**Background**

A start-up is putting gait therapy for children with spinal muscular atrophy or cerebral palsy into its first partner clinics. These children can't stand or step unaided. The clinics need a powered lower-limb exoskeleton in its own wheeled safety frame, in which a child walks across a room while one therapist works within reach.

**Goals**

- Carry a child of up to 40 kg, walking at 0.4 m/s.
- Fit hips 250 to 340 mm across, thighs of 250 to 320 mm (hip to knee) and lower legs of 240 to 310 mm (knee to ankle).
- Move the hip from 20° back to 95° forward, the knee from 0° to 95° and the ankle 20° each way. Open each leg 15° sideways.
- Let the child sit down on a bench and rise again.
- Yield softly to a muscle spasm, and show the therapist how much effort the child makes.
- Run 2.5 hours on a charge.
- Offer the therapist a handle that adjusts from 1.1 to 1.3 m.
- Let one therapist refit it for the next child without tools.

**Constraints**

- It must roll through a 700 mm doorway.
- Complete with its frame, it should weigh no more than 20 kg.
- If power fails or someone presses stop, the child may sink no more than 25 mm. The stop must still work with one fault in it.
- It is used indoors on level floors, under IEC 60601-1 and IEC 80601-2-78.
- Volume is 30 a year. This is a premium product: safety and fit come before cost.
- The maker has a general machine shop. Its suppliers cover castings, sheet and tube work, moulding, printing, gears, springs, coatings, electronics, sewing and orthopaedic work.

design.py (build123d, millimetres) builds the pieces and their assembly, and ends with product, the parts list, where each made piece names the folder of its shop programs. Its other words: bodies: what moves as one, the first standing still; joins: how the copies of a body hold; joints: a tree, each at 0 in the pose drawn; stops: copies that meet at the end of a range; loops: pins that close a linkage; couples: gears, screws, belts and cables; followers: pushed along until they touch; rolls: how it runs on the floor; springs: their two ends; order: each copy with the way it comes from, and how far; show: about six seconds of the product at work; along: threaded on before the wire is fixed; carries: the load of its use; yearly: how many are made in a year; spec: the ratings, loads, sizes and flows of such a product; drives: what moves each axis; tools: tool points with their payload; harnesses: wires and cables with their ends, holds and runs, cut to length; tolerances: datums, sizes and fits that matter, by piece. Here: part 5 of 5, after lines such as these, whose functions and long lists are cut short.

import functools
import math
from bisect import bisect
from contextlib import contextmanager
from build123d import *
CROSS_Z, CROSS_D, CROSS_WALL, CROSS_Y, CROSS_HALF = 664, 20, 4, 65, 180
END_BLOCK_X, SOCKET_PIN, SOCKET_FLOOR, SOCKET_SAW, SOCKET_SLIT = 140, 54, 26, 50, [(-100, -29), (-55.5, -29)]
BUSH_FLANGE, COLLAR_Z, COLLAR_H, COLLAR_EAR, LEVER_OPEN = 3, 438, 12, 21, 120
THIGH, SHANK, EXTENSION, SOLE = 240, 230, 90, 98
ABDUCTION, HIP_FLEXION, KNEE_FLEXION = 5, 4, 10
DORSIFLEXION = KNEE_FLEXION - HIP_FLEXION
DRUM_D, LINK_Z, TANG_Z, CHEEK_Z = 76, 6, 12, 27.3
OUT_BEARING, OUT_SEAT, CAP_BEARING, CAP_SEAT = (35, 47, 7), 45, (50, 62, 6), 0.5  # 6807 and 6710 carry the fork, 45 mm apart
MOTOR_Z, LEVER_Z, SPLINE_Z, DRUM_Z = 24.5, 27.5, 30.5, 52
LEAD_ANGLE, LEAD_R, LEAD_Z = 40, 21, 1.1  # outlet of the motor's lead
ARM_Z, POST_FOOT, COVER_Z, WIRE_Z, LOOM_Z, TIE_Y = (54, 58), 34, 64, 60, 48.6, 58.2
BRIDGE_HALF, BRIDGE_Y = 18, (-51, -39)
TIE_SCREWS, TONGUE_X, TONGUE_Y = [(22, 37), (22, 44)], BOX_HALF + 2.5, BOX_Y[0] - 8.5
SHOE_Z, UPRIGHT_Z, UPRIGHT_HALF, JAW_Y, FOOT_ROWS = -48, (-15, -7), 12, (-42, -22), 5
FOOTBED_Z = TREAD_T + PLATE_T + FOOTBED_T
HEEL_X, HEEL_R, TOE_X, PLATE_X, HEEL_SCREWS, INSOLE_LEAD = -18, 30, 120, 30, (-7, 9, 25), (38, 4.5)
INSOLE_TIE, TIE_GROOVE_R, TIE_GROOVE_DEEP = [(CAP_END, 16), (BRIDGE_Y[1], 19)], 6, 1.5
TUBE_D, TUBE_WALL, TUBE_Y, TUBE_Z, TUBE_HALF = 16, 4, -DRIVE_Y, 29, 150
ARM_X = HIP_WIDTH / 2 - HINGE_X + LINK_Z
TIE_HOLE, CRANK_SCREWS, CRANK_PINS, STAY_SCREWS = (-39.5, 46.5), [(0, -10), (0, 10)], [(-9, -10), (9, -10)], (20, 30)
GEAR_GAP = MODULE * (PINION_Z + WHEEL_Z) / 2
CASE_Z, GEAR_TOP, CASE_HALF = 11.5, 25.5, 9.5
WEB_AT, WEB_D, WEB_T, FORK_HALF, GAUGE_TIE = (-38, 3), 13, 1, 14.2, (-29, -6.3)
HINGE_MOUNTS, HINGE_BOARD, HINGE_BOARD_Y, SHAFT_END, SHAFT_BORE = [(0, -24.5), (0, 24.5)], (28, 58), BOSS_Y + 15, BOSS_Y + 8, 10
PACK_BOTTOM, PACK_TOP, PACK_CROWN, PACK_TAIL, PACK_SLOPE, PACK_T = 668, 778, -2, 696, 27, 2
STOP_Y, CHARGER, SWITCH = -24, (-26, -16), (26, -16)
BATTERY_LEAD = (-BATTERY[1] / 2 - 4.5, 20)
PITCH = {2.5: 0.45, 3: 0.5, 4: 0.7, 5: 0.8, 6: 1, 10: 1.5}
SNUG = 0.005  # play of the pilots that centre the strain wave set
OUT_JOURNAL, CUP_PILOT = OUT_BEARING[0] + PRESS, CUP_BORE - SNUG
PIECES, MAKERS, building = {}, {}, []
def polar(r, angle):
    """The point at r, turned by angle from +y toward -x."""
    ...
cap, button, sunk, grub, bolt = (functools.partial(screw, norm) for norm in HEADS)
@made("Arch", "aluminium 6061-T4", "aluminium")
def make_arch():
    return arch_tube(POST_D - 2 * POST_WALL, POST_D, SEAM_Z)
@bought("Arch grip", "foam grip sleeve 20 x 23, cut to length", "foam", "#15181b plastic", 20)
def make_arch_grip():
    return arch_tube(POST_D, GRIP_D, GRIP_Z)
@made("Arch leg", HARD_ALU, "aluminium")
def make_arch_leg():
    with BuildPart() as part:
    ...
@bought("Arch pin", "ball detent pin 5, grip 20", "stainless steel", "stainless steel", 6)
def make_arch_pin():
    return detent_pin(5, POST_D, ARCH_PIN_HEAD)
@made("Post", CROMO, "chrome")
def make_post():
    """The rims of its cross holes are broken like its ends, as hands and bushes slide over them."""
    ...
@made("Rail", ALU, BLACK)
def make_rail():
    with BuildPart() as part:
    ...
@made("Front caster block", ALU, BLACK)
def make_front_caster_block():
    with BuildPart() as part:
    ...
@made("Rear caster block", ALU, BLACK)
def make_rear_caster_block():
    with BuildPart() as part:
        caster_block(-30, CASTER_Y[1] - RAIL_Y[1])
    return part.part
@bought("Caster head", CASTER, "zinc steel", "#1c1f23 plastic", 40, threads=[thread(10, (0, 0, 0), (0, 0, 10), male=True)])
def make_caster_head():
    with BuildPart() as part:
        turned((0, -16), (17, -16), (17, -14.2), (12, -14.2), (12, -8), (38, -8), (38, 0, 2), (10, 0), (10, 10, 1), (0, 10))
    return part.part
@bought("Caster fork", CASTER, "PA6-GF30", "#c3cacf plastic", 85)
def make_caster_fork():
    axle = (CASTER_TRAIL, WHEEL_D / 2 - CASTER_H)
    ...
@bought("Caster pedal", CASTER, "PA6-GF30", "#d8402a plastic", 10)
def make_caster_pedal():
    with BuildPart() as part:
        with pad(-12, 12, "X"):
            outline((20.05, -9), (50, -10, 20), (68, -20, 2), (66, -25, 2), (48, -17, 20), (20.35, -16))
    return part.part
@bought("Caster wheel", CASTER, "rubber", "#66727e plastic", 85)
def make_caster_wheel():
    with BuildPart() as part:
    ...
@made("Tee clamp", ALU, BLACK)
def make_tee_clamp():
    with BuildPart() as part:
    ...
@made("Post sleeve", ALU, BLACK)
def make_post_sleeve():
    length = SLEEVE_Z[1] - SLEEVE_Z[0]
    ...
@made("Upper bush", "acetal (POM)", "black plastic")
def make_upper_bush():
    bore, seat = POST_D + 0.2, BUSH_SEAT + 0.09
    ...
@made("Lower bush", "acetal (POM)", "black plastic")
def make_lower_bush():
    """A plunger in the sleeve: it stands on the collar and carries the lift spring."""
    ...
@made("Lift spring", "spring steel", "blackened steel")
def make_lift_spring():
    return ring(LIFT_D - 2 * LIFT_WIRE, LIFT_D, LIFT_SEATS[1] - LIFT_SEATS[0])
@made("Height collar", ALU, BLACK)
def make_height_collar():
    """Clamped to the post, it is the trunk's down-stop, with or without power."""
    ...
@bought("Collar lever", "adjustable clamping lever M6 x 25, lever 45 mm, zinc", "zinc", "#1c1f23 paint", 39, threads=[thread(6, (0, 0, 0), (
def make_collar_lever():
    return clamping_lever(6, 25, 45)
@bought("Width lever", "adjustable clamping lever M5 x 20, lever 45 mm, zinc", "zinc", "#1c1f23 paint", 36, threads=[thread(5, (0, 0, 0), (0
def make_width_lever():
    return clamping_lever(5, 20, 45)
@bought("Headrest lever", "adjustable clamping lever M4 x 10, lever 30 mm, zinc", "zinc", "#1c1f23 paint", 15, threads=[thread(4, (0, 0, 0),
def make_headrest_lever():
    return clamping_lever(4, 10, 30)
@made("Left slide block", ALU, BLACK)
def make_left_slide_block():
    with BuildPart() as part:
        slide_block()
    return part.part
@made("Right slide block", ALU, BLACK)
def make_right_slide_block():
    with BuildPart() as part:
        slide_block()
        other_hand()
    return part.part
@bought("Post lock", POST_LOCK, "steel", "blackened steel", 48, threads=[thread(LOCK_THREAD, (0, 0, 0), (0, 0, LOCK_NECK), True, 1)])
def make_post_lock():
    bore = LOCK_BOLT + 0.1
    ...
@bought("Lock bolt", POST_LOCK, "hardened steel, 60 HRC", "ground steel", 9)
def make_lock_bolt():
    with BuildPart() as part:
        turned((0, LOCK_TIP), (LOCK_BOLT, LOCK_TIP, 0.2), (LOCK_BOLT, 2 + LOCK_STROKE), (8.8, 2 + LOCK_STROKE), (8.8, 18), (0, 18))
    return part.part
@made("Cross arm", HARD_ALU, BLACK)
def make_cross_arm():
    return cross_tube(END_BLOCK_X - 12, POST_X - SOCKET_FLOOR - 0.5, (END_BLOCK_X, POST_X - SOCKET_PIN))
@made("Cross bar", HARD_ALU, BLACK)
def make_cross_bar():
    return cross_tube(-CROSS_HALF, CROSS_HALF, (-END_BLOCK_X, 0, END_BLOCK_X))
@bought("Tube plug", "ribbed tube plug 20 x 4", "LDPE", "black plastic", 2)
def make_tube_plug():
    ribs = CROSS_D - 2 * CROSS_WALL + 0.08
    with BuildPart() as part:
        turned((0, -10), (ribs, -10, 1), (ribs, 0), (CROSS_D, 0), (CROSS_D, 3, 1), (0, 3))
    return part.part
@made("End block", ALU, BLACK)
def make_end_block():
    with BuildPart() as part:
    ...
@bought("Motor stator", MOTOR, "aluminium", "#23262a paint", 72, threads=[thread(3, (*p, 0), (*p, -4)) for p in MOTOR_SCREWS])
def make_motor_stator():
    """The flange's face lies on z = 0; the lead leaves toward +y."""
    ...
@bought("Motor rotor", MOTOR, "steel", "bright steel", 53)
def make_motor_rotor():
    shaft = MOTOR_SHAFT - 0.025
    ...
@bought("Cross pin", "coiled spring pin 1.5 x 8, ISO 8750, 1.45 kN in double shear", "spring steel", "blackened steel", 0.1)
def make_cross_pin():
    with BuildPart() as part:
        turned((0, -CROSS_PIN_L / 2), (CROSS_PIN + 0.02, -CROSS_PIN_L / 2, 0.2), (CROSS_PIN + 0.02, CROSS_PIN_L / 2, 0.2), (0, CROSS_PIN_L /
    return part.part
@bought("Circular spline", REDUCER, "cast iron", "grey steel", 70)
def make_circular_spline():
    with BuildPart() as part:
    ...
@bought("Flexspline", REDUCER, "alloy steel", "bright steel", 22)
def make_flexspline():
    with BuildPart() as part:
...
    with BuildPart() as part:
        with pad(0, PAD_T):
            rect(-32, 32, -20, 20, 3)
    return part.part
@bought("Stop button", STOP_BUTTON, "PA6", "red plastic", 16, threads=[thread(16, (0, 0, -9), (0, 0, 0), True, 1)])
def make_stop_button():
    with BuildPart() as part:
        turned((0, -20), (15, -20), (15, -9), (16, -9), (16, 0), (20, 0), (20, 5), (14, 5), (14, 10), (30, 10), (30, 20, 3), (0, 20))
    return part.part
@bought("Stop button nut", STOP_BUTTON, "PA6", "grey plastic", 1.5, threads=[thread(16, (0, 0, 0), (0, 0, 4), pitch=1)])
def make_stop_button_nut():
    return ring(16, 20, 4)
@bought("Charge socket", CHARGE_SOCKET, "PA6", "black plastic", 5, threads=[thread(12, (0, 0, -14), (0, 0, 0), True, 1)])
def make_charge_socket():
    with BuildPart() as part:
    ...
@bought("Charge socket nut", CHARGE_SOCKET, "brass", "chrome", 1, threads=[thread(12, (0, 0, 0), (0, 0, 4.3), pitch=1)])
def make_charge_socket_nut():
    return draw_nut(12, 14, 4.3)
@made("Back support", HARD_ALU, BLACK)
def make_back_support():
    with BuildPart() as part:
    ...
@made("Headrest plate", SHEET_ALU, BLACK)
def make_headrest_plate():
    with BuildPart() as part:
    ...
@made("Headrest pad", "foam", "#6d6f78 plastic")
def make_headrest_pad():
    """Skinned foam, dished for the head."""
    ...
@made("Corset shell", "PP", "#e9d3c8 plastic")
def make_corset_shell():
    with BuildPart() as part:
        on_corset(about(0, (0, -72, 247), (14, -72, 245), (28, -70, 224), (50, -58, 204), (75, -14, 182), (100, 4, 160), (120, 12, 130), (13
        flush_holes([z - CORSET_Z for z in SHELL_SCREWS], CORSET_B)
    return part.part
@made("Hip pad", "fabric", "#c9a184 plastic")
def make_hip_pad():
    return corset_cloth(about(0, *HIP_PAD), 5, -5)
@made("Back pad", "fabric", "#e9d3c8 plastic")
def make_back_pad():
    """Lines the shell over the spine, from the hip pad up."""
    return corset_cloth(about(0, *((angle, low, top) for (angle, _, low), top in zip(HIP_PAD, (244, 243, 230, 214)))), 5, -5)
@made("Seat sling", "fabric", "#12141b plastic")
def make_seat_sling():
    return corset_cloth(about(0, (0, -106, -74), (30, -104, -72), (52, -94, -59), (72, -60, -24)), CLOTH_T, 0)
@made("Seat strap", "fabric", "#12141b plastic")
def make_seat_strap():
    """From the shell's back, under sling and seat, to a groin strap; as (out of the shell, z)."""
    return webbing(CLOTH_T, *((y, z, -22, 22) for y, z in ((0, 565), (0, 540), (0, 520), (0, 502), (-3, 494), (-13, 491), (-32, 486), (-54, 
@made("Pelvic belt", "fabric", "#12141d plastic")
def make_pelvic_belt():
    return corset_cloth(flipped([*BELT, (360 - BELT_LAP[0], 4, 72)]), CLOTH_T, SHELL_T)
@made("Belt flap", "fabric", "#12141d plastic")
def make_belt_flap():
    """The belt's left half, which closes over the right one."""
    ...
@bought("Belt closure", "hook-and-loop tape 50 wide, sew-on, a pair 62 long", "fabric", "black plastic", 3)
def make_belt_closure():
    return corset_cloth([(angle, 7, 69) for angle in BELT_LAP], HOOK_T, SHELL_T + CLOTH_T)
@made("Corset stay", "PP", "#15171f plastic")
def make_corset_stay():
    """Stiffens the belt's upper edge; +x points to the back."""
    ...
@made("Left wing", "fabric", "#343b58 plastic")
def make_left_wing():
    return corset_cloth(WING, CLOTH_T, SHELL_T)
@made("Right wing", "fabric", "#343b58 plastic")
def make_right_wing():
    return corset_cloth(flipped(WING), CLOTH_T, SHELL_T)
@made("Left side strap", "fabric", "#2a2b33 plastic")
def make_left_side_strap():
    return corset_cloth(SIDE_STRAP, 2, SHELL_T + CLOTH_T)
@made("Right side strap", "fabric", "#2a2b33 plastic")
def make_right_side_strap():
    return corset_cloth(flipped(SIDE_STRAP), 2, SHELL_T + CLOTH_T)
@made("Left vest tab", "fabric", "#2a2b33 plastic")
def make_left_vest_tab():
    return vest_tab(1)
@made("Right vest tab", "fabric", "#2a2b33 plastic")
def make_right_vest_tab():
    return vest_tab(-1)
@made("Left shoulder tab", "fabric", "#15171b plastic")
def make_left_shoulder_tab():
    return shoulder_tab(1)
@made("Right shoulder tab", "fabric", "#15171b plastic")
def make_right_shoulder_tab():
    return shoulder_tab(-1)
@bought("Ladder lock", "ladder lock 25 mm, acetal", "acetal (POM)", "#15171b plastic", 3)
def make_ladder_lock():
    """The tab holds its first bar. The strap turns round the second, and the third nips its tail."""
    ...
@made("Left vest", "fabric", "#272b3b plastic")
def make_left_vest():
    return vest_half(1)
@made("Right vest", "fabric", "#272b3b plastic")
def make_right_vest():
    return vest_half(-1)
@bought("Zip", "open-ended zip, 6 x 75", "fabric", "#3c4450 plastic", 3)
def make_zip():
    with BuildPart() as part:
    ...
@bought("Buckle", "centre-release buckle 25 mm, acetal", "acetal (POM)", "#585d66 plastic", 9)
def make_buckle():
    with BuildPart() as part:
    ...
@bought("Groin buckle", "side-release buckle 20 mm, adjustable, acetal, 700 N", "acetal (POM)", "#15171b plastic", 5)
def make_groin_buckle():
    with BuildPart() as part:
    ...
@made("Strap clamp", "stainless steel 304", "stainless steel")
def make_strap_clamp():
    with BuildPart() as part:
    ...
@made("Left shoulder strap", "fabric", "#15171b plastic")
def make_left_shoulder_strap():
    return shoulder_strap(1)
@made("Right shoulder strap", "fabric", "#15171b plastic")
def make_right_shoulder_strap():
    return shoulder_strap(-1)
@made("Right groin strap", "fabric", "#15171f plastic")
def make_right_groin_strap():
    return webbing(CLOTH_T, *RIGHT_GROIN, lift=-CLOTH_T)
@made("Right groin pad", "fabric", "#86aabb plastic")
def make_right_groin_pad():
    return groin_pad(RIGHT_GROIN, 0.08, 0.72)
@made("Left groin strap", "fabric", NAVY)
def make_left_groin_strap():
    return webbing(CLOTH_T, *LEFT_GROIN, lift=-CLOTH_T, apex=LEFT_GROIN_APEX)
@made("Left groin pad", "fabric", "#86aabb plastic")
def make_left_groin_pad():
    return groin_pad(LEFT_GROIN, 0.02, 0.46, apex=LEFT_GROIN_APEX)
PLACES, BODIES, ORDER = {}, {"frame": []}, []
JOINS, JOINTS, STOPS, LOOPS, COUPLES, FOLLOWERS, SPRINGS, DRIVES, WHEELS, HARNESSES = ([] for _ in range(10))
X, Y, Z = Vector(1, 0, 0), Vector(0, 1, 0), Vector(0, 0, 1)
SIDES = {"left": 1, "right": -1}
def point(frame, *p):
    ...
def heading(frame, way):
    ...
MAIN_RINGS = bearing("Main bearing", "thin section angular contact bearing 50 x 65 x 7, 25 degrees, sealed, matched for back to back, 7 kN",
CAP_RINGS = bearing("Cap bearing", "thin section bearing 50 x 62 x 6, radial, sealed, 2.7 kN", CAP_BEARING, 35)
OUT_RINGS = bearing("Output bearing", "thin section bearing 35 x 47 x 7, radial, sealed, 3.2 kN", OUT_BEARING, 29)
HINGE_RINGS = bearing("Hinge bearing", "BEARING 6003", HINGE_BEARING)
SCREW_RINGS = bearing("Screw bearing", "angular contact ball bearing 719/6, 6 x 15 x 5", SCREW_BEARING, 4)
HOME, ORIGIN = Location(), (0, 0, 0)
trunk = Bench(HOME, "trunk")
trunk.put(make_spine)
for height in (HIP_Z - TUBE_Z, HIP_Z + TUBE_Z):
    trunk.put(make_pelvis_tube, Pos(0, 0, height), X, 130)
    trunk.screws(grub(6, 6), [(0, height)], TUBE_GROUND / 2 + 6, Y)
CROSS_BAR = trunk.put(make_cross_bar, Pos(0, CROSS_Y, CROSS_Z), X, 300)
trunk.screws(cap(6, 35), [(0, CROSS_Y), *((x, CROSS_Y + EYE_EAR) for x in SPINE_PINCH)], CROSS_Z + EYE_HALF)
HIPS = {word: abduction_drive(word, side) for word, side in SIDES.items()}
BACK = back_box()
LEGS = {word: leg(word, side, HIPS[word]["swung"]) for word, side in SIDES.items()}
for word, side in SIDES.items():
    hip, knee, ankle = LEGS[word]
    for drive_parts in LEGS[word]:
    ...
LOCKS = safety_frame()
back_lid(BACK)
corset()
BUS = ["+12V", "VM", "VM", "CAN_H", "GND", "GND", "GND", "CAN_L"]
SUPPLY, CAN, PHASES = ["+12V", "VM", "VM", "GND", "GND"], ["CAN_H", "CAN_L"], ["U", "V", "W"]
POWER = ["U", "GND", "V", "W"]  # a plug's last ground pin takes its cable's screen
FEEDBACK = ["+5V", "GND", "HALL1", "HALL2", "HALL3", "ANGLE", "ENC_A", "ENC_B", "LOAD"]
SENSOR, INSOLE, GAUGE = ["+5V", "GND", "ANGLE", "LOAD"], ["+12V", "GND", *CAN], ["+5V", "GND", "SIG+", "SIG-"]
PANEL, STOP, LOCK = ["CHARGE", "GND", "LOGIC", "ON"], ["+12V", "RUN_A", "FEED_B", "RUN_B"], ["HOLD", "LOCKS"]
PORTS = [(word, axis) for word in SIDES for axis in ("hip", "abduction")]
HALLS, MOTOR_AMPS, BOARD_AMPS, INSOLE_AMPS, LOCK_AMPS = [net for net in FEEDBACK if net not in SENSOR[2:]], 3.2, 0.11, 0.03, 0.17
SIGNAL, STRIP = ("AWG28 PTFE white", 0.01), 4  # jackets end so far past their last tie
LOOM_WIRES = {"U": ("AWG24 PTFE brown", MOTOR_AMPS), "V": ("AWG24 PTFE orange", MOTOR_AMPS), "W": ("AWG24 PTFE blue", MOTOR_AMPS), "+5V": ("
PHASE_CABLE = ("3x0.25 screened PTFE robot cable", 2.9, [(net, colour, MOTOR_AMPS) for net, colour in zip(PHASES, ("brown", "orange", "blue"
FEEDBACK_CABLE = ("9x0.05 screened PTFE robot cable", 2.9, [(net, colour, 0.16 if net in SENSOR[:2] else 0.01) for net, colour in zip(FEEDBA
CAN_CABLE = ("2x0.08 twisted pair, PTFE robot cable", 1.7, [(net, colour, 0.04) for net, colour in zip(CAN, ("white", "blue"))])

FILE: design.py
def bus_wires(motors):
    amps = round(motors * MOTOR_AMPS / 2, 1)
    return {"VM": ("AWG22 PTFE red", amps), "GND": ("AWG22 PTFE black", amps), "+12V": ("AWG26 PTFE yellow", round(motors * BOARD_AMPS + INSOLE_AMPS, 2))}


def port_nets(word, axis):
    """The bus's nets at one of the master's sockets."""
    return [f"VM_{word}_{axis}".upper() if net == "VM" else net for net in BUS]


def wires(nets, sizes, *ends):
    """Each end as its name and the nets of its pins. A net that stands twice takes two pins."""
    pin = lambda pins, k: [n for n, net in enumerate(pins, 1) if net == nets[k]][nets[:k].count(nets[k])]
    return [[net, *(f"{end}.{pin(pins, k)}" for end, pins in ends), *sizes.get(net, SIGNAL)] for k, net in enumerate(nets)]


def socket(board, ref, **words):
    return {"board": board, "ref": ref, **words}


def lead(copy, frame, at, out, row, pitch, by="lead"):
    return {"on": copy, "by": by, "at": point(frame, at), "out": heading(frame, out), "row": heading(frame, row), "pitch": pitch}


def hold(frame, at, along, **how):
    return {**how, "at": point(frame, at), "along": heading(frame, along)}


def sleeved(*via):
    return {"via": list(via), "cover": "braid"}


def cable(stock, *ends):
    """Each end as its name and the nets of its pins."""
    kind, d, cores = stock
    return {"kind": kind, "d": d, "from": ends[0][0], "to": ends[1][0], "cores": [[net, *(str(pins.index(net) + 1) for _, pins in ends), *rest] for net, *rest in cores]}


def harness(name, after, ends, holds, runs, strands, *cables):
    HARNESSES.append({"name": name, "after": after, "ends": ends, "holds": holds, "runs": runs, "wires": strands, "cables": list(cables)})


def loom(parts, board, after, motor, strip, holds, runs):
    """Both screened cables run to the drive; their jackets end at strip."""
    ends = {"power": socket(board, "J2", fitted_in_place=True), "signals": socket(board, "J4", fitted_in_place=True), "strip": strip, "sensor": socket(parts["sensor"], "J1", fitted_in_place=True), "motor": motor}
    cores = ("strip", PHASES + FEEDBACK)
    strands = wires(PHASES + HALLS, LOOM_WIRES, cores, ("motor", PHASES + HALLS)) + wires(SENSOR, LOOM_WIRES, cores, ("sensor", SENSOR))
    harness(parts["name"] + " loom", after, ends, holds, runs, strands, cable(PHASE_CABLE, ("power", POWER), cores), cable(FEEDBACK_CABLE, ("signals", FEEDBACK), cores))


def joint_loom(parts, board, relief, tails, loop, after):
    top, side = parts["top"], parts["side"]
    out = Vector(polar(1, side * LEAD_ANGLE))
    motor = lead(parts["stator"], top, out * LEAD_R + Z * (MOTOR_Z + LEAD_Z), out, out.cross(Z), 0.3)
    holds = {"relief": relief, "tie": hold(top, (0, TIE_Y, LOOM_Z), Y, tie=parts["cage"])}
    runs = [["power", tails[0], "relief"], ["signals", tails[1], "relief"], sleeved("relief", *loop, "tie"), ["tie", 3.5, "strip"], ["strip", 11, "sensor"], ["strip", 80, point(top, -side * 12, 44, 50), point(top, out * 43 + Z * 46), point(top, out * 42 + Z * 29), "motor"]]
    loom(parts, board, after, motor, hold(top, (0, TIE_Y - STRIP, LOOM_Z), Y, by="strip", on=parts["cage"]), holds, runs)


def joint_bus(parts, board, relief, tail, loop, motors):
    """Gripped between hood and cover, it crosses the axis under the covers."""
    top, bottom, side = parts["top"], parts["bottom"], parts["side"]
    holds = {"relief": relief, "grip": hold(top, (0, TIE_Y, WIRE_Z), Y, by=parts["cover"])}
    over = [point(frame, 0, y, WIRE_Z + 0.6) for frame, y in ((top, 40), (top, 20), (top, 0), (bottom, -20), (bottom, -38))]
    if "board" in parts:
        end, pins, nets, sizes, runs = socket(parts["board"], "J1"), BUS, SUPPLY, bus_wires(motors), [sleeved("grip", 111, *over, "next")]
    else:
        x, z = INSOLE_LEAD[0], FOOTBED_Z + INSOLE_LEAD[1]
        end, pins, nets = lead(parts["insole"], parts["shoe"], (x, side * 23, z), Y * side, X, 0.8), INSOLE, INSOLE[:2]
        sizes = {net: (f"AWG18 PTFE {colour}", INSOLE_AMPS) for net, colour in zip(nets, ("yellow", "black"))}  # they fill the same grip as the bus
        low, high = (Vector(-side * (BRIDGE_HALF + 2.2), *groove) for groove in INSOLE_TIE)
        holds["foot"] = hold(bottom, (low + high) / 2, X.cross(high - low), tie=parts["bracket"])
        down = [point(bottom, -side * x, y, z) for x, y, z in ((3, -48, 56), (12, -53, 47), (20, -52, 37))]
        runs = [sleeved("grip", 153, *over, *down, "foot"), sleeved("foot", 63, point(bottom, -side * 26, -55, 4), point(bottom, -side * 36, -76, -5), "next")]
    ends = ("board", BUS), ("next", pins)
    harness(parts["name"] + " bus", parts["hood"], {"board": socket(board, "J3"), "next": end}, holds, [sleeved("board", tail, "relief", *loop, "grip"), *runs], wires(nets, sizes, *ends), cable(CAN_CABLE, *ends))


def on_cross_bar(x, angle, d):
    """A tie round the cross bar and a bundle of diameter d that lies along it, at an angle from its back over its top."""
    z, y = polar((CROSS_D + d) / 2, -angle)
    return hold(HOME, (x, CROSS_Y + y, CROSS_Z + z), X, tie=CROSS_BAR)


def abduction_loom(parts, board, after):
    line, side, fixed = parts["line"], parts["side"], parts["fixed"]
    motor = lead(parts["stator"], line, (GEAR_GAP + LEAD_R, 0, GEAR_TOP - LEAD_Z), X, Y, 0.3)
    tie, strip = (hold(fixed, (side * (TIE_HOLE[0] + x), TUBE_Y + 4, 54.2), X, **how) for x, how in ((0, {"tie": parts["block"]}), (STRIP, {"by": "strip", "on": parts["block"]})))
    runs = [[plug, length, [side * 40, 28, 650], "tie"] for plug, length in (("power", 90), ("signals", 105))]
    runs += [["tie", 3.5, "strip"], sleeved("strip", 70, "motor"), sleeved("strip", 110, point(fixed, -side * 22, 52, 52), point(fixed, -side * 36, 76, 25), "sensor")]
    loom(parts, board, after, motor, strip, {"tie": tie}, runs)
    ends = {"sensor": socket(parts["sensor"], "J2"), "gauge": lead(parts["gauge"], parts["web"], (0, 0, 2.5), Z, Y, 0.8)}
    holds = {"tie": hold(fixed, (side * GAUGE_TIE[0], HINGE_BOARD_Y - 2.2, -side * GAUGE_TIE[1]), X, tie=parts["cover"])}  # its other end is potted
    run = sleeved("gauge", 80, point(fixed, -side * 42, 32, 0), point(fixed, -side * 50, 64, side * 4), "tie", 14, "sensor")
    harness(parts["name"] + " gauge lead", after, ends, holds, [run], wires(GAUGE, LOOM_WIRES, ("sensor", GAUGE), ("gauge", GAUGE)))


def wire_leg(word, side, after):
    hip, knee, ankle = LEGS[word]
    hip_signals, hip_bus, signals, bus = (65, 85, 57, 24) if side > 0 else (85, 70, 28, 55)  # from the plug to the first tie; the boards aren't mirrored
    abduction_loom(HIPS[word], BACK[f"{word} abduction"], after)
    joint_loom(hip, BACK[f"{word} hip"], on_cross_bar(side * 96, 205, 5.6), (70, hip_signals), [230, [side * 135, 36, 625], [side * 172, 0, 585], [side * 176, -30, 580]], after)
    joint_bus(hip, BACK[f"{word} hip"], on_cross_bar(side * 88, 255, 5), hip_bus, [250, [side * 140, 48, 622], [side * 182, 6, 582], [side * 188, -30, 580]], 2)
    for above, parts, loop, motors in ((hip, knee, 165, 1), (knee, ankle, 160, 0)):
        link = above["bottom"]
        low, high = (hold(link, (side * TONGUE_X, TONGUE_Y - d / 2, z), X, tie=above["ties"]) for z, d in ((LOOM_Z, 5.6), (WIRE_Z, 5)))
        joint_loom(parts, above["board"], low, (41, signals), [loop, *(point(link, side * x, y, z) for x, y, z in ((62, -126, 42), (76, -142, 40), (62, -158, 40), (22, -155, 46)))], after)
        joint_bus(parts, above["board"], high, bus, [loop, *(point(link, side * x, y, 61) for x, y in ((62, -126), (76, -142), (62, -158), (22, -155)))], motors)


def wire_back_box():
    for k, port in enumerate(PORTS, 1):
        name, plugs = " ".join(port), (("master", BUS), ("board", BUS))
        ends = {"master": socket(BACK["master"], f"J{k}", keyed="labelled; all four have the same pin order"), "board": socket(BACK[name], "J1")}
        strands = [[f"{port_nets(*port)[1]}>VM" if net == "VM" else net, *rest] for net, *rest in wires(SUPPLY, bus_wires(3 if "hip" in port else 1), *plugs)]
        harness(name + " feed", BACK["battery"], ends, {}, [["master", 60 if "hip" in port else 40, "board"]], strands, cable(CAN_CABLE, *plugs))
    for name, ref, end, length, nets, size, amps in (
        ("battery", "J5", lead(BACK["battery"], BACK["pack"], (0, *BATTERY_LEAD), Z, X, 5), 27, ["GND", "PACK"], "AWG14", 8 * MOTOR_AMPS),
        ("stop button", "J6", lead(BACK["stop"], HOME, (0, STOP_Y, PACK_TOP - 20), -Z, X, 3.5, "solder"), 80, STOP, "AWG24", 0.4),
    ):
        sizes = {net: (f"{size} silicone {'black' if net == 'GND' else 'blue' if net in STOP[2:] else 'red'}", amps) for net in nets}
        harness(name + " lead", BACK["battery"], {"master": socket(BACK["master"], ref), "part": end}, {}, [["master", length, "part"]], wires(nets, sizes, ("master", nets), ("part", nets)))
    inlet, switch = PANEL[:2], PANEL[2:]
    ends = {"master": socket(BACK["master"], "J7"), "inlet": lead(BACK["socket"], HOME, (*CHARGER, PACK_TOP - 18.5), -Z, X, 5, "solder"), "switch": lead(BACK["switch"], HOME, (*SWITCH, PACK_TOP - 19), -Z, Y, 7, "solder")}
    sizes = {net: (f"AWG24 silicone {colour}", 1) for net, colour in zip(PANEL, ("red", "black", "orange", "yellow"))}
    strands = wires(inlet, sizes, ("master", PANEL), ("inlet", inlet)) + wires(switch, sizes, ("master", PANEL), ("switch", switch))
    harness("panel lead", BACK["battery"], ends, {}, [["master", 80, "inlet"], ["master", 85, "switch"]], strands)


def wire_post_lock(word, side, ref):
    """Out under the battery, along the cross bar, and over to the lock."""
    coil, nose = LOCKS[word]
    ends = {"master": socket(BACK["master"], ref, keyed="both have the same pins"), "lock": lead(coil, nose, (-side * 9.5, 0, 12), X * -side, Z, 1.3)}
    holds = {"inner": on_cross_bar(side * 55, 100, 3), "outer": on_cross_bar(side * 110, 170, 3), "arm": hold(HOME, (side * 225, CROSS_D / 2 + 1.5, CROSS_Z), X, tie=f"Cross arm-{1 if side > 0 else 2}")}
    run = sleeved("master", 120, [side * 20, -2, PACK_BOTTOM + 11], "inner", 62, "outer", 130, [side * END_BLOCK_X, 34, CROSS_Z], "arm", 90, "lock")
    harness(f"{word} post lock lead", f"@{word} sleeve", ends, holds, [run], wires(LOCK, dict.fromkeys(LOCK, ("AWG26 PTFE black", LOCK_AMPS)), ("master", LOCK), ("lock", LOCK)))


wire_back_box()
for (word, side), ref in zip(SIDES.items(), ("J8", "J9")):
    wire_leg(word, side, f"@{word} ankle sandal")
    wire_post_lock(word, side, ref)



def sole_height(abduction, hip, knee, dorsiflexion):
    """The lowest edge of a tread, over the hip."""
    out, thigh, shin, foot = (math.radians(angle) for angle in (abduction, hip, hip - knee, hip - knee + dorsiflexion))
    drop = THIGH * math.cos(thigh) + SHANK * math.cos(shin) + SOLE * math.cos(foot) - min(x * math.sin(foot) for x in (HEEL_X - HEEL_R, TOE_X))
    return (ARM_X - LINK_Z + SHOE_Z - HEEL_R) * math.sin(out) - drop * math.cos(out)


def moves(postures, parts):
    """From posture to posture; the trunk follows the leg that stands."""
    for start, end in zip(postures, postures[1:]):
        for share in (k / parts for k in range(1, parts + 1)):
            legs = [[a + share * (b - a) for a, b in zip(start[k], end[k])] for k in (2, 3)]
            move = {"roll": round(start[1] + share * (end[1] - start[1])), "lift": round(sole_height(*STANDING) - min(sole_height(*angles) for angles in legs) + 4)}
            for word, angles in zip(SIDES, legs):
                move.update({f"{word} {name}": round(angle - drawn, 1) for name, angle, drawn in zip(("abduction", "hip", "knee", "ankle"), angles, STANDING)})
            yield {"move": move, "seconds": round(end[0] / parts, 2), "steady": True}


def set_collars(height):
    """The therapist opens both levers, slides the collars and shuts the levers."""
    for what, value, seconds in (("collar lever", LEVER_OPEN, 0.2), ("collar", height, 0.4), ("collar lever", 0, 0.2)):
        yield {"move": {f"{word} {what}": value for word in SIDES}, "seconds": seconds}


# A leg as (abduction, hip flexion, knee flexion, dorsiflexion); a posture as (seconds, way rolled, left leg, right leg).
STANDING, SWING, STRIKE, TRAIL = (ABDUCTION, HIP_FLEXION, KNEE_FLEXION, DORSIFLEXION), (10, 36, 62, 22), (5, 21, 12, -9), (5, -8, 13, 21)
SEATED = (2, 86, 86, 0)
WALK = [(0, 0, STANDING, STANDING), (0.8, 0, SWING, STANDING), (0.6, 110, STRIKE, TRAIL), (0.8, 240, STANDING, SWING), (0.6, 350, TRAIL, STRIKE), (0.8, 480, SWING, STANDING), (0.6, 480, STANDING, STANDING)]
SIT = [WALK[-1], (1.4, 230, SEATED, SEATED), (1.4, 480, STANDING, STANDING)]  # with a child, over a bench and with a therapist at the arch
SHOW = [*moves(WALK, 4), *set_collars(round(sole_height(*STANDING) - sole_height(*SEATED))), *moves(SIT, 4), *set_collars(0)]

def copies(piece):
    return [place * MAKERS[piece]() for place in PLACES[piece]]


if __name__ == "__main__":
    assembly = Compound(children=[
        *copies("Arch"),  # Arch
        *copies("Arch grip"),  # Arch grip
        *copies("Arch leg"),  # Arch leg
        *copies("Arch pin"),  # Arch pin
        *copies("Post"),  # Post
        *copies("Rail"),  # Rail
        *copies("Front caster block"),  # Front caster block
        *copies("Rear caster block"),  # Rear caster block
        *copies("Caster head"),  # Caster head
        *copies("Caster fork"),  # Caster fork
        *copies("Caster pedal"),  # Caster pedal
        *copies("Caster wheel"),  # Caster wheel
        *copies("Tee clamp"),  # Tee clamp
        *copies("Post sleeve"),  # Post sleeve
        *copies("Upper bush"),  # Upper bush
        *copies("Lower bush"),  # Lower bush
        *copies("Lift spring"),  # Lift spring
        *copies("Height collar"),  # Height collar
        *copies("Collar lever"),  # Collar lever
        *copies("Width lever"),  # Width lever
        *copies("Headrest lever"),  # Headrest lever
        *copies("Left slide block"),  # Left slide block
        *copies("Right slide block"),  # Right slide block
        *copies("Post lock"),  # Post lock
        *copies("Lock bolt"),  # Lock bolt
        *copies("Cross arm"),  # Cross arm
        *copies("Cross bar"),  # Cross bar
        *copies("Tube plug"),  # Tube plug
        *copies("End block"),  # End block
        *copies("Motor stator"),  # Motor stator
        *copies("Motor rotor"),  # Motor rotor
        *copies("Cross pin"),  # Cross pin
        *copies("Circular spline"),  # Circular spline
        *copies("Flexspline"),  # Flexspline
        *copies("Wave generator"),  # Wave generator
        *copies("Input hub"),  # Input hub
        *copies("Motor housing"),  # Motor housing
        *copies("Spring lever"),  # Spring lever
        *copies("Grease shield"),  # Grease shield
        *copies("Gear housing"),  # Gear housing
        *copies("Left knee housing"),  # Left knee housing
        *copies("Right knee housing"),  # Right knee housing
        *copies("Left hip housing"),  # Left hip housing
        *copies("Right hip housing"),  # Right hip housing
        *copies("Bearing shim"),  # Bearing shim
        *copies("Grease seal"),  # Grease seal
        *copies("Deflection magnet"),  # Deflection magnet
        *copies("Encoder ring"),  # Encoder ring
        *copies("Bore ring"),  # Bore ring
        *copies("Thigh slide"),  # Thigh slide
        *copies("Shank slide"),  # Shank slide
        *copies("Hip arm"),  # Hip arm
        *copies("Spring frame"),  # Spring frame
        *copies("Slider"),  # Slider
        *copies("Slider bush"),  # Slider bush
        *copies("Guide rod"),  # Guide rod
        *copies("Spring"),  # Spring
        *copies("Sensor board"),  # Sensor board
        *copies("Drive board"),  # Drive board
        *copies("Left hood"),  # Left hood
        *copies("Right hood"),  # Right hood
        *copies("Sensor cover"),  # Sensor cover
        *copies("Output arm"),  # Output arm
        *copies("Arm cover"),  # Arm cover
        *copies("Rotor cover"),  # Rotor cover
        *copies("Ankle rotor cover"),  # Ankle rotor cover
        *copies("Motor cap"),  # Motor cap
        *copies("Ankle cap"),  # Ankle cap
        *copies("Link guide"),  # Link guide
        *copies("Box cover"),  # Box cover
        *copies("Box lid"),  # Box lid
        *copies("Left cable bracket"),  # Left cable bracket
        *copies("Right cable bracket"),  # Right cable bracket
        *copies("Guide keeper"),  # Guide keeper
        *copies("Index pin"),  # Index pin
        *copies("Cam lever"),  # Cam lever
        *copies("Star knob"),  # Star knob
        *copies("Left shin carrier"),  # Left shin carrier
        *copies("Right shin carrier"),  # Right shin carrier
        *copies("Left thigh carrier"),  # Left thigh carrier
        *copies("Right thigh carrier"),  # Right thigh carrier
        *copies("Cuff arm"),  # Cuff arm
        *copies("Cuff holder"),  # Cuff holder
        *copies("Rivet post"),  # Rivet post
        *copies("Rivet cap"),  # Rivet cap
        *copies("Thigh shell"),  # Thigh shell
        *copies("Thigh pad"),  # Thigh pad
        *copies("Upper thigh strap"),  # Upper thigh strap
        *copies("Upper thigh tab"),  # Upper thigh tab
        *copies("Lower thigh strap"),  # Lower thigh strap
        *copies("Lower thigh tab"),  # Lower thigh tab
        *copies("Shin shell"),  # Shin shell
        *copies("Shin pad"),  # Shin pad
        *copies("Upper shin strap"),  # Upper shin strap
        *copies("Upper shin tab"),  # Upper shin tab
        *copies("Shin loop"),  # Shin loop
        *copies("Lower shin strap"),  # Lower shin strap
        *copies("Lower shin tab"),  # Lower shin tab
        *copies("Foot bracket"),  # Foot bracket
        *copies("Left upright"),  # Left upright
        *copies("Right upright"),  # Right upright
        *copies("Left foot plate"),  # Left foot plate
        *copies("Right foot plate"),  # Right foot plate
        *copies("Tread"),  # Tread
        *copies("Midsole"),  # Midsole
        *copies("Footbed"),  # Footbed
        *copies("Pressure insole"),  # Pressure insole
        *copies("Heel counter"),  # Heel counter
        *copies("Ankle strap"),  # Ankle strap
        *copies("Ankle tab"),  # Ankle tab
        *copies("Instep strap"),  # Instep strap
        *copies("Instep tab"),  # Instep tab
        *copies("Forefoot strap"),  # Forefoot strap
        *copies("Forefoot tab"),  # Forefoot tab
        *copies("Forefoot loop"),  # Forefoot loop
        *copies("Toe strap"),  # Toe strap
        *copies("Spine"),  # Spine
        *copies("Pelvis tube"),  # Pelvis tube
        *copies("Left hip block"),  # Left hip block
        *copies("Right hip block"),  # Right hip block
        *copies("Left depth bracket"),  # Left depth bracket
        *copies("Right depth bracket"),  # Right depth bracket
        *copies("Hinge shaft"),  # Hinge shaft
        *copies("Magnet holder"),  # Magnet holder
        *copies("Hinge magnet"),  # Hinge magnet
        *copies("Hinge board"),  # Hinge board
        *copies("Hinge cover"),  # Hinge cover
        *copies("Hinge circlip"),  # Hinge circlip
        *copies("Hinge washer"),  # Hinge washer
        *copies("Hinge spacer"),  # Hinge spacer
        *copies("Lock nut"),  # Lock nut
        *copies("Gauged arm"),  # Gauged arm
        *copies("Strain gauge"),  # Strain gauge
        *copies("Nut block"),  # Nut block
        *copies("Crank pin"),  # Crank pin
        *copies("Crank clip"),  # Crank clip
        *copies("Ball nut"),  # Ball nut
        *copies("Ball screw"),  # Ball screw
        *copies("Wheel key"),  # Wheel key
        *copies("Stroke buffer"),  # Stroke buffer
        *copies("Stop sleeve"),  # Stop sleeve
        *copies("End washer"),  # End washer
        *copies("Screw wheel"),  # Screw wheel
        *copies("Pinion"),  # Pinion
        *copies("Screw housing"),  # Screw housing
        *copies("Screw guard"),  # Screw guard
        *copies("Gear cover"),  # Gear cover
        *copies("Motor guard"),  # Motor guard
        *copies("Drive stay"),  # Drive stay
        *copies("Left side box"),  # Left side box
        *copies("Right side box"),  # Right side box
        *copies("Back box"),  # Back box
        *copies("Battery tub"),  # Battery tub
        *copies("Threaded insert"),  # Threaded insert
        *copies("Back lid"),  # Back lid
        *copies("Master board"),  # Master board
        *copies("Battery"),  # Battery
        *copies("Power switch"),  # Power switch
        *copies("Battery pad"),  # Battery pad
        *copies("Stop button"),  # Stop button
        *copies("Stop button nut"),  # Stop button nut
        *copies("Charge socket"),  # Charge socket
        *copies("Charge socket nut"),  # Charge socket nut
        *copies("Back support"),  # Back support
        *copies("Headrest plate"),  # Headrest plate
        *copies("Headrest pad"),  # Headrest pad
        *copies("Corset shell"),  # Corset shell
        *copies("Hip pad"),  # Hip pad
        *copies("Back pad"),  # Back pad
        *copies("Seat sling"),  # Seat sling
        *copies("Seat strap"),  # Seat strap
        *copies("Pelvic belt"),  # Pelvic belt
        *copies("Belt flap"),  # Belt flap
        *copies("Belt closure"),  # Belt closure
        *copies("Corset stay"),  # Corset stay
        *copies("Left wing"),  # Left wing
        *copies("Right wing"),  # Right wing
        *copies("Left side strap"),  # Left side strap
        *copies("Right side strap"),  # Right side strap
        *copies("Left vest tab"),  # Left vest tab
        *copies("Right vest tab"),  # Right vest tab
        *copies("Left shoulder tab"),  # Left shoulder tab
        *copies("Right shoulder tab"),  # Right shoulder tab
        *copies("Ladder lock"),  # Ladder lock
        *copies("Left vest"),  # Left vest
        *copies("Right vest"),  # Right vest
        *copies("Zip"),  # Zip
        *copies("Buckle"),  # Buckle
        *copies("Groin buckle"),  # Groin buckle
        *copies("Strap clamp"),  # Strap clamp
        *copies("Left shoulder strap"),  # Left shoulder strap
        *copies("Right shoulder strap"),  # Right shoulder strap
        *copies("Right groin strap"),  # Right groin strap
        *copies("Right groin pad"),  # Right groin pad
        *copies("Left groin strap"),  # Left groin strap
        *copies("Left groin pad"),  # Left groin pad
        *copies("Main bearing outer"),  # Main bearing outer
        *copies("Main bearing inner"),  # Main bearing inner
        *copies("Cap bearing outer"),  # Cap bearing outer

        *copies("Cap bearing inner"),  # Cap bearing inner
        *copies("Output bearing outer"),  # Output bearing outer
        *copies("Output bearing inner"),  # Output bearing inner
        *copies("Hinge bearing outer"),  # Hinge bearing outer
        *copies("Hinge bearing inner"),  # Hinge bearing inner
        *copies("Screw bearing outer"),  # Screw bearing outer
        *copies("Screw bearing inner"),  # Screw bearing inner
        *copies("Set screw M6x6"),  # Set screw M6x6
        *copies("Cap screw M6x35"),  # Cap screw M6x35
        *copies("Dowel 3x8"),  # Dowel 3x8
        *copies("Button screw M3x6"),  # Button screw M3x6
        *copies("Button screw M5x10"),  # Button screw M5x10
        *copies("Nut M6"),  # Nut M6
        *copies("Button screw M3x8"),  # Button screw M3x8
        *copies("Button screw M2.5x8"),  # Button screw M2.5x8
        *copies("Dowel 4x12"),  # Dowel 4x12
        *copies("Button screw M5x16"),  # Button screw M5x16
        *copies("Standoff M3x15"),  # Standoff M3x15
        *copies("Dowel 6x30"),  # Dowel 6x30
        *copies("Cap screw M4x30"),  # Cap screw M4x30
        *copies("Dowel 6x18"),  # Dowel 6x18
        *copies("Button screw M4x5"),  # Button screw M4x5
        *copies("Cap screw M5x20"),  # Cap screw M5x20
        *copies("Countersunk screw M4x12"),  # Countersunk screw M4x12
        *copies("Nut M4"),  # Nut M4
        *copies("Standoff M3x7"),  # Standoff M3x7
        *copies("Button screw M3x5"),  # Button screw M3x5
        *copies("Standoff M3x12"),  # Standoff M3x12
        *copies("Countersunk screw M3x6"),  # Countersunk screw M3x6
        *copies("Countersunk screw M5x16"),  # Countersunk screw M5x16
        *copies("Cap screw M4x12"),  # Cap screw M4x12
        *copies("Cap screw M2.5x6"),  # Cap screw M2.5x6
        *copies("Dowel 4x8"),  # Dowel 4x8
        *copies("Cap screw M4x10"),  # Cap screw M4x10
        *copies("Dowel 3x16"),  # Dowel 3x16
        *copies("Countersunk screw M3x20"),  # Countersunk screw M3x20
        *copies("Countersunk screw M4x16"),  # Countersunk screw M4x16
        *copies("Standoff M3x10"),  # Standoff M3x10
        *copies("Standoff M3x22"),  # Standoff M3x22
        *copies("Cap screw M2.5x10"),  # Cap screw M2.5x10
        *copies("Button screw M2.5x6"),  # Button screw M2.5x6
        *copies("Countersunk screw M3x12"),  # Countersunk screw M3x12
        *copies("Cap screw M5x25"),  # Cap screw M5x25
        *copies("Hexagon bolt M6x25"),  # Hexagon bolt M6x25
        *copies("Strap ring 20"),  # Strap ring 20
        *copies("Button screw M4x16"),  # Button screw M4x16
        *copies("Button screw M4x8"),  # Button screw M4x8
        *copies("Cap screw M4x14"),  # Cap screw M4x14
        *copies("Countersunk screw M3x14"),  # Countersunk screw M3x14
        *copies("Button screw M3x12"),  # Button screw M3x12
        *copies("Strap ring 30"),  # Strap ring 30
        *copies("Strap ring 25"),  # Strap ring 25
        *copies("Set screw M5x5"),  # Set screw M5x5
        *copies("Cap screw M6x12"),  # Cap screw M6x12
        *copies("Cap screw M5x14"),  # Cap screw M5x14
        *copies("Cap screw M5x16"),  # Cap screw M5x16
        *copies("Set screw M5x30"),  # Set screw M5x30
        *copies("Button screw M4x4"),  # Button screw M4x4

        *copies("Countersunk screw M4x8"),  # Countersunk screw M4x8
    ])
    for piece, entry in PIECES.items():
        if "folder" in entry and piece in PLACES and any(cut["pitch"] != PITCH.get(cut["d"]) for cut in MAKERS[piece].features["threads"]):
            entry["threads"] = MAKERS[piece].features["threads"]

product = {
    "name": "ATLAS 2030 paediatric gait exoskeleton",
    "yearly": 30,
    "pieces": {piece: PIECES[piece] for piece in PLACES},
    "bodies": BODIES,
    "joins": JOINS,  # screws of drives and links also get threadlocker, which is listed only for the ball screws
    "joints": JOINTS,  # driven ranges are the controller's; a lug or a buffer backs up both ends of each
    "stops": STOPS,
    "loops": LOOPS,
    "couples": COUPLES,
    "followers": FOLLOWERS,
    "springs": SPRINGS,
    "drives": DRIVES,
    "harnesses": HARNESSES,
    "rolls": {"along": [0, -1, 0], "wheels": WHEELS},
    "order": ORDER,
    "show": SHOW,
    "tools": [{"on": f"{word.title()} foot plate-1", "at": point(LEGS[word][2]["shoe"], 0, 0, FOOTBED_Z), "payload_kg": 2.4} for word in SIDES],
    "carries": [{"on": ["Left foot plate-1", "Right foot plate-1"], "newtons": 400}],  # a child of 40 kg
    # The output bearing's journal and the flexspline's pilot
    "tolerances": {"Output arm": {"features": [{"at": [0, OUT_JOURNAL / 2, (OUT_SEAT + DRUM_Z) / 2], "size": "js7"}, {"at": [0, CUP_PILOT / 2, OUT_SEAT - 1], "size": [-0.014, SNUG]}]}},
    "spec": {"grams": 20000, "volts": 21.6, "run_hours": 2.5},  # with the frame
}
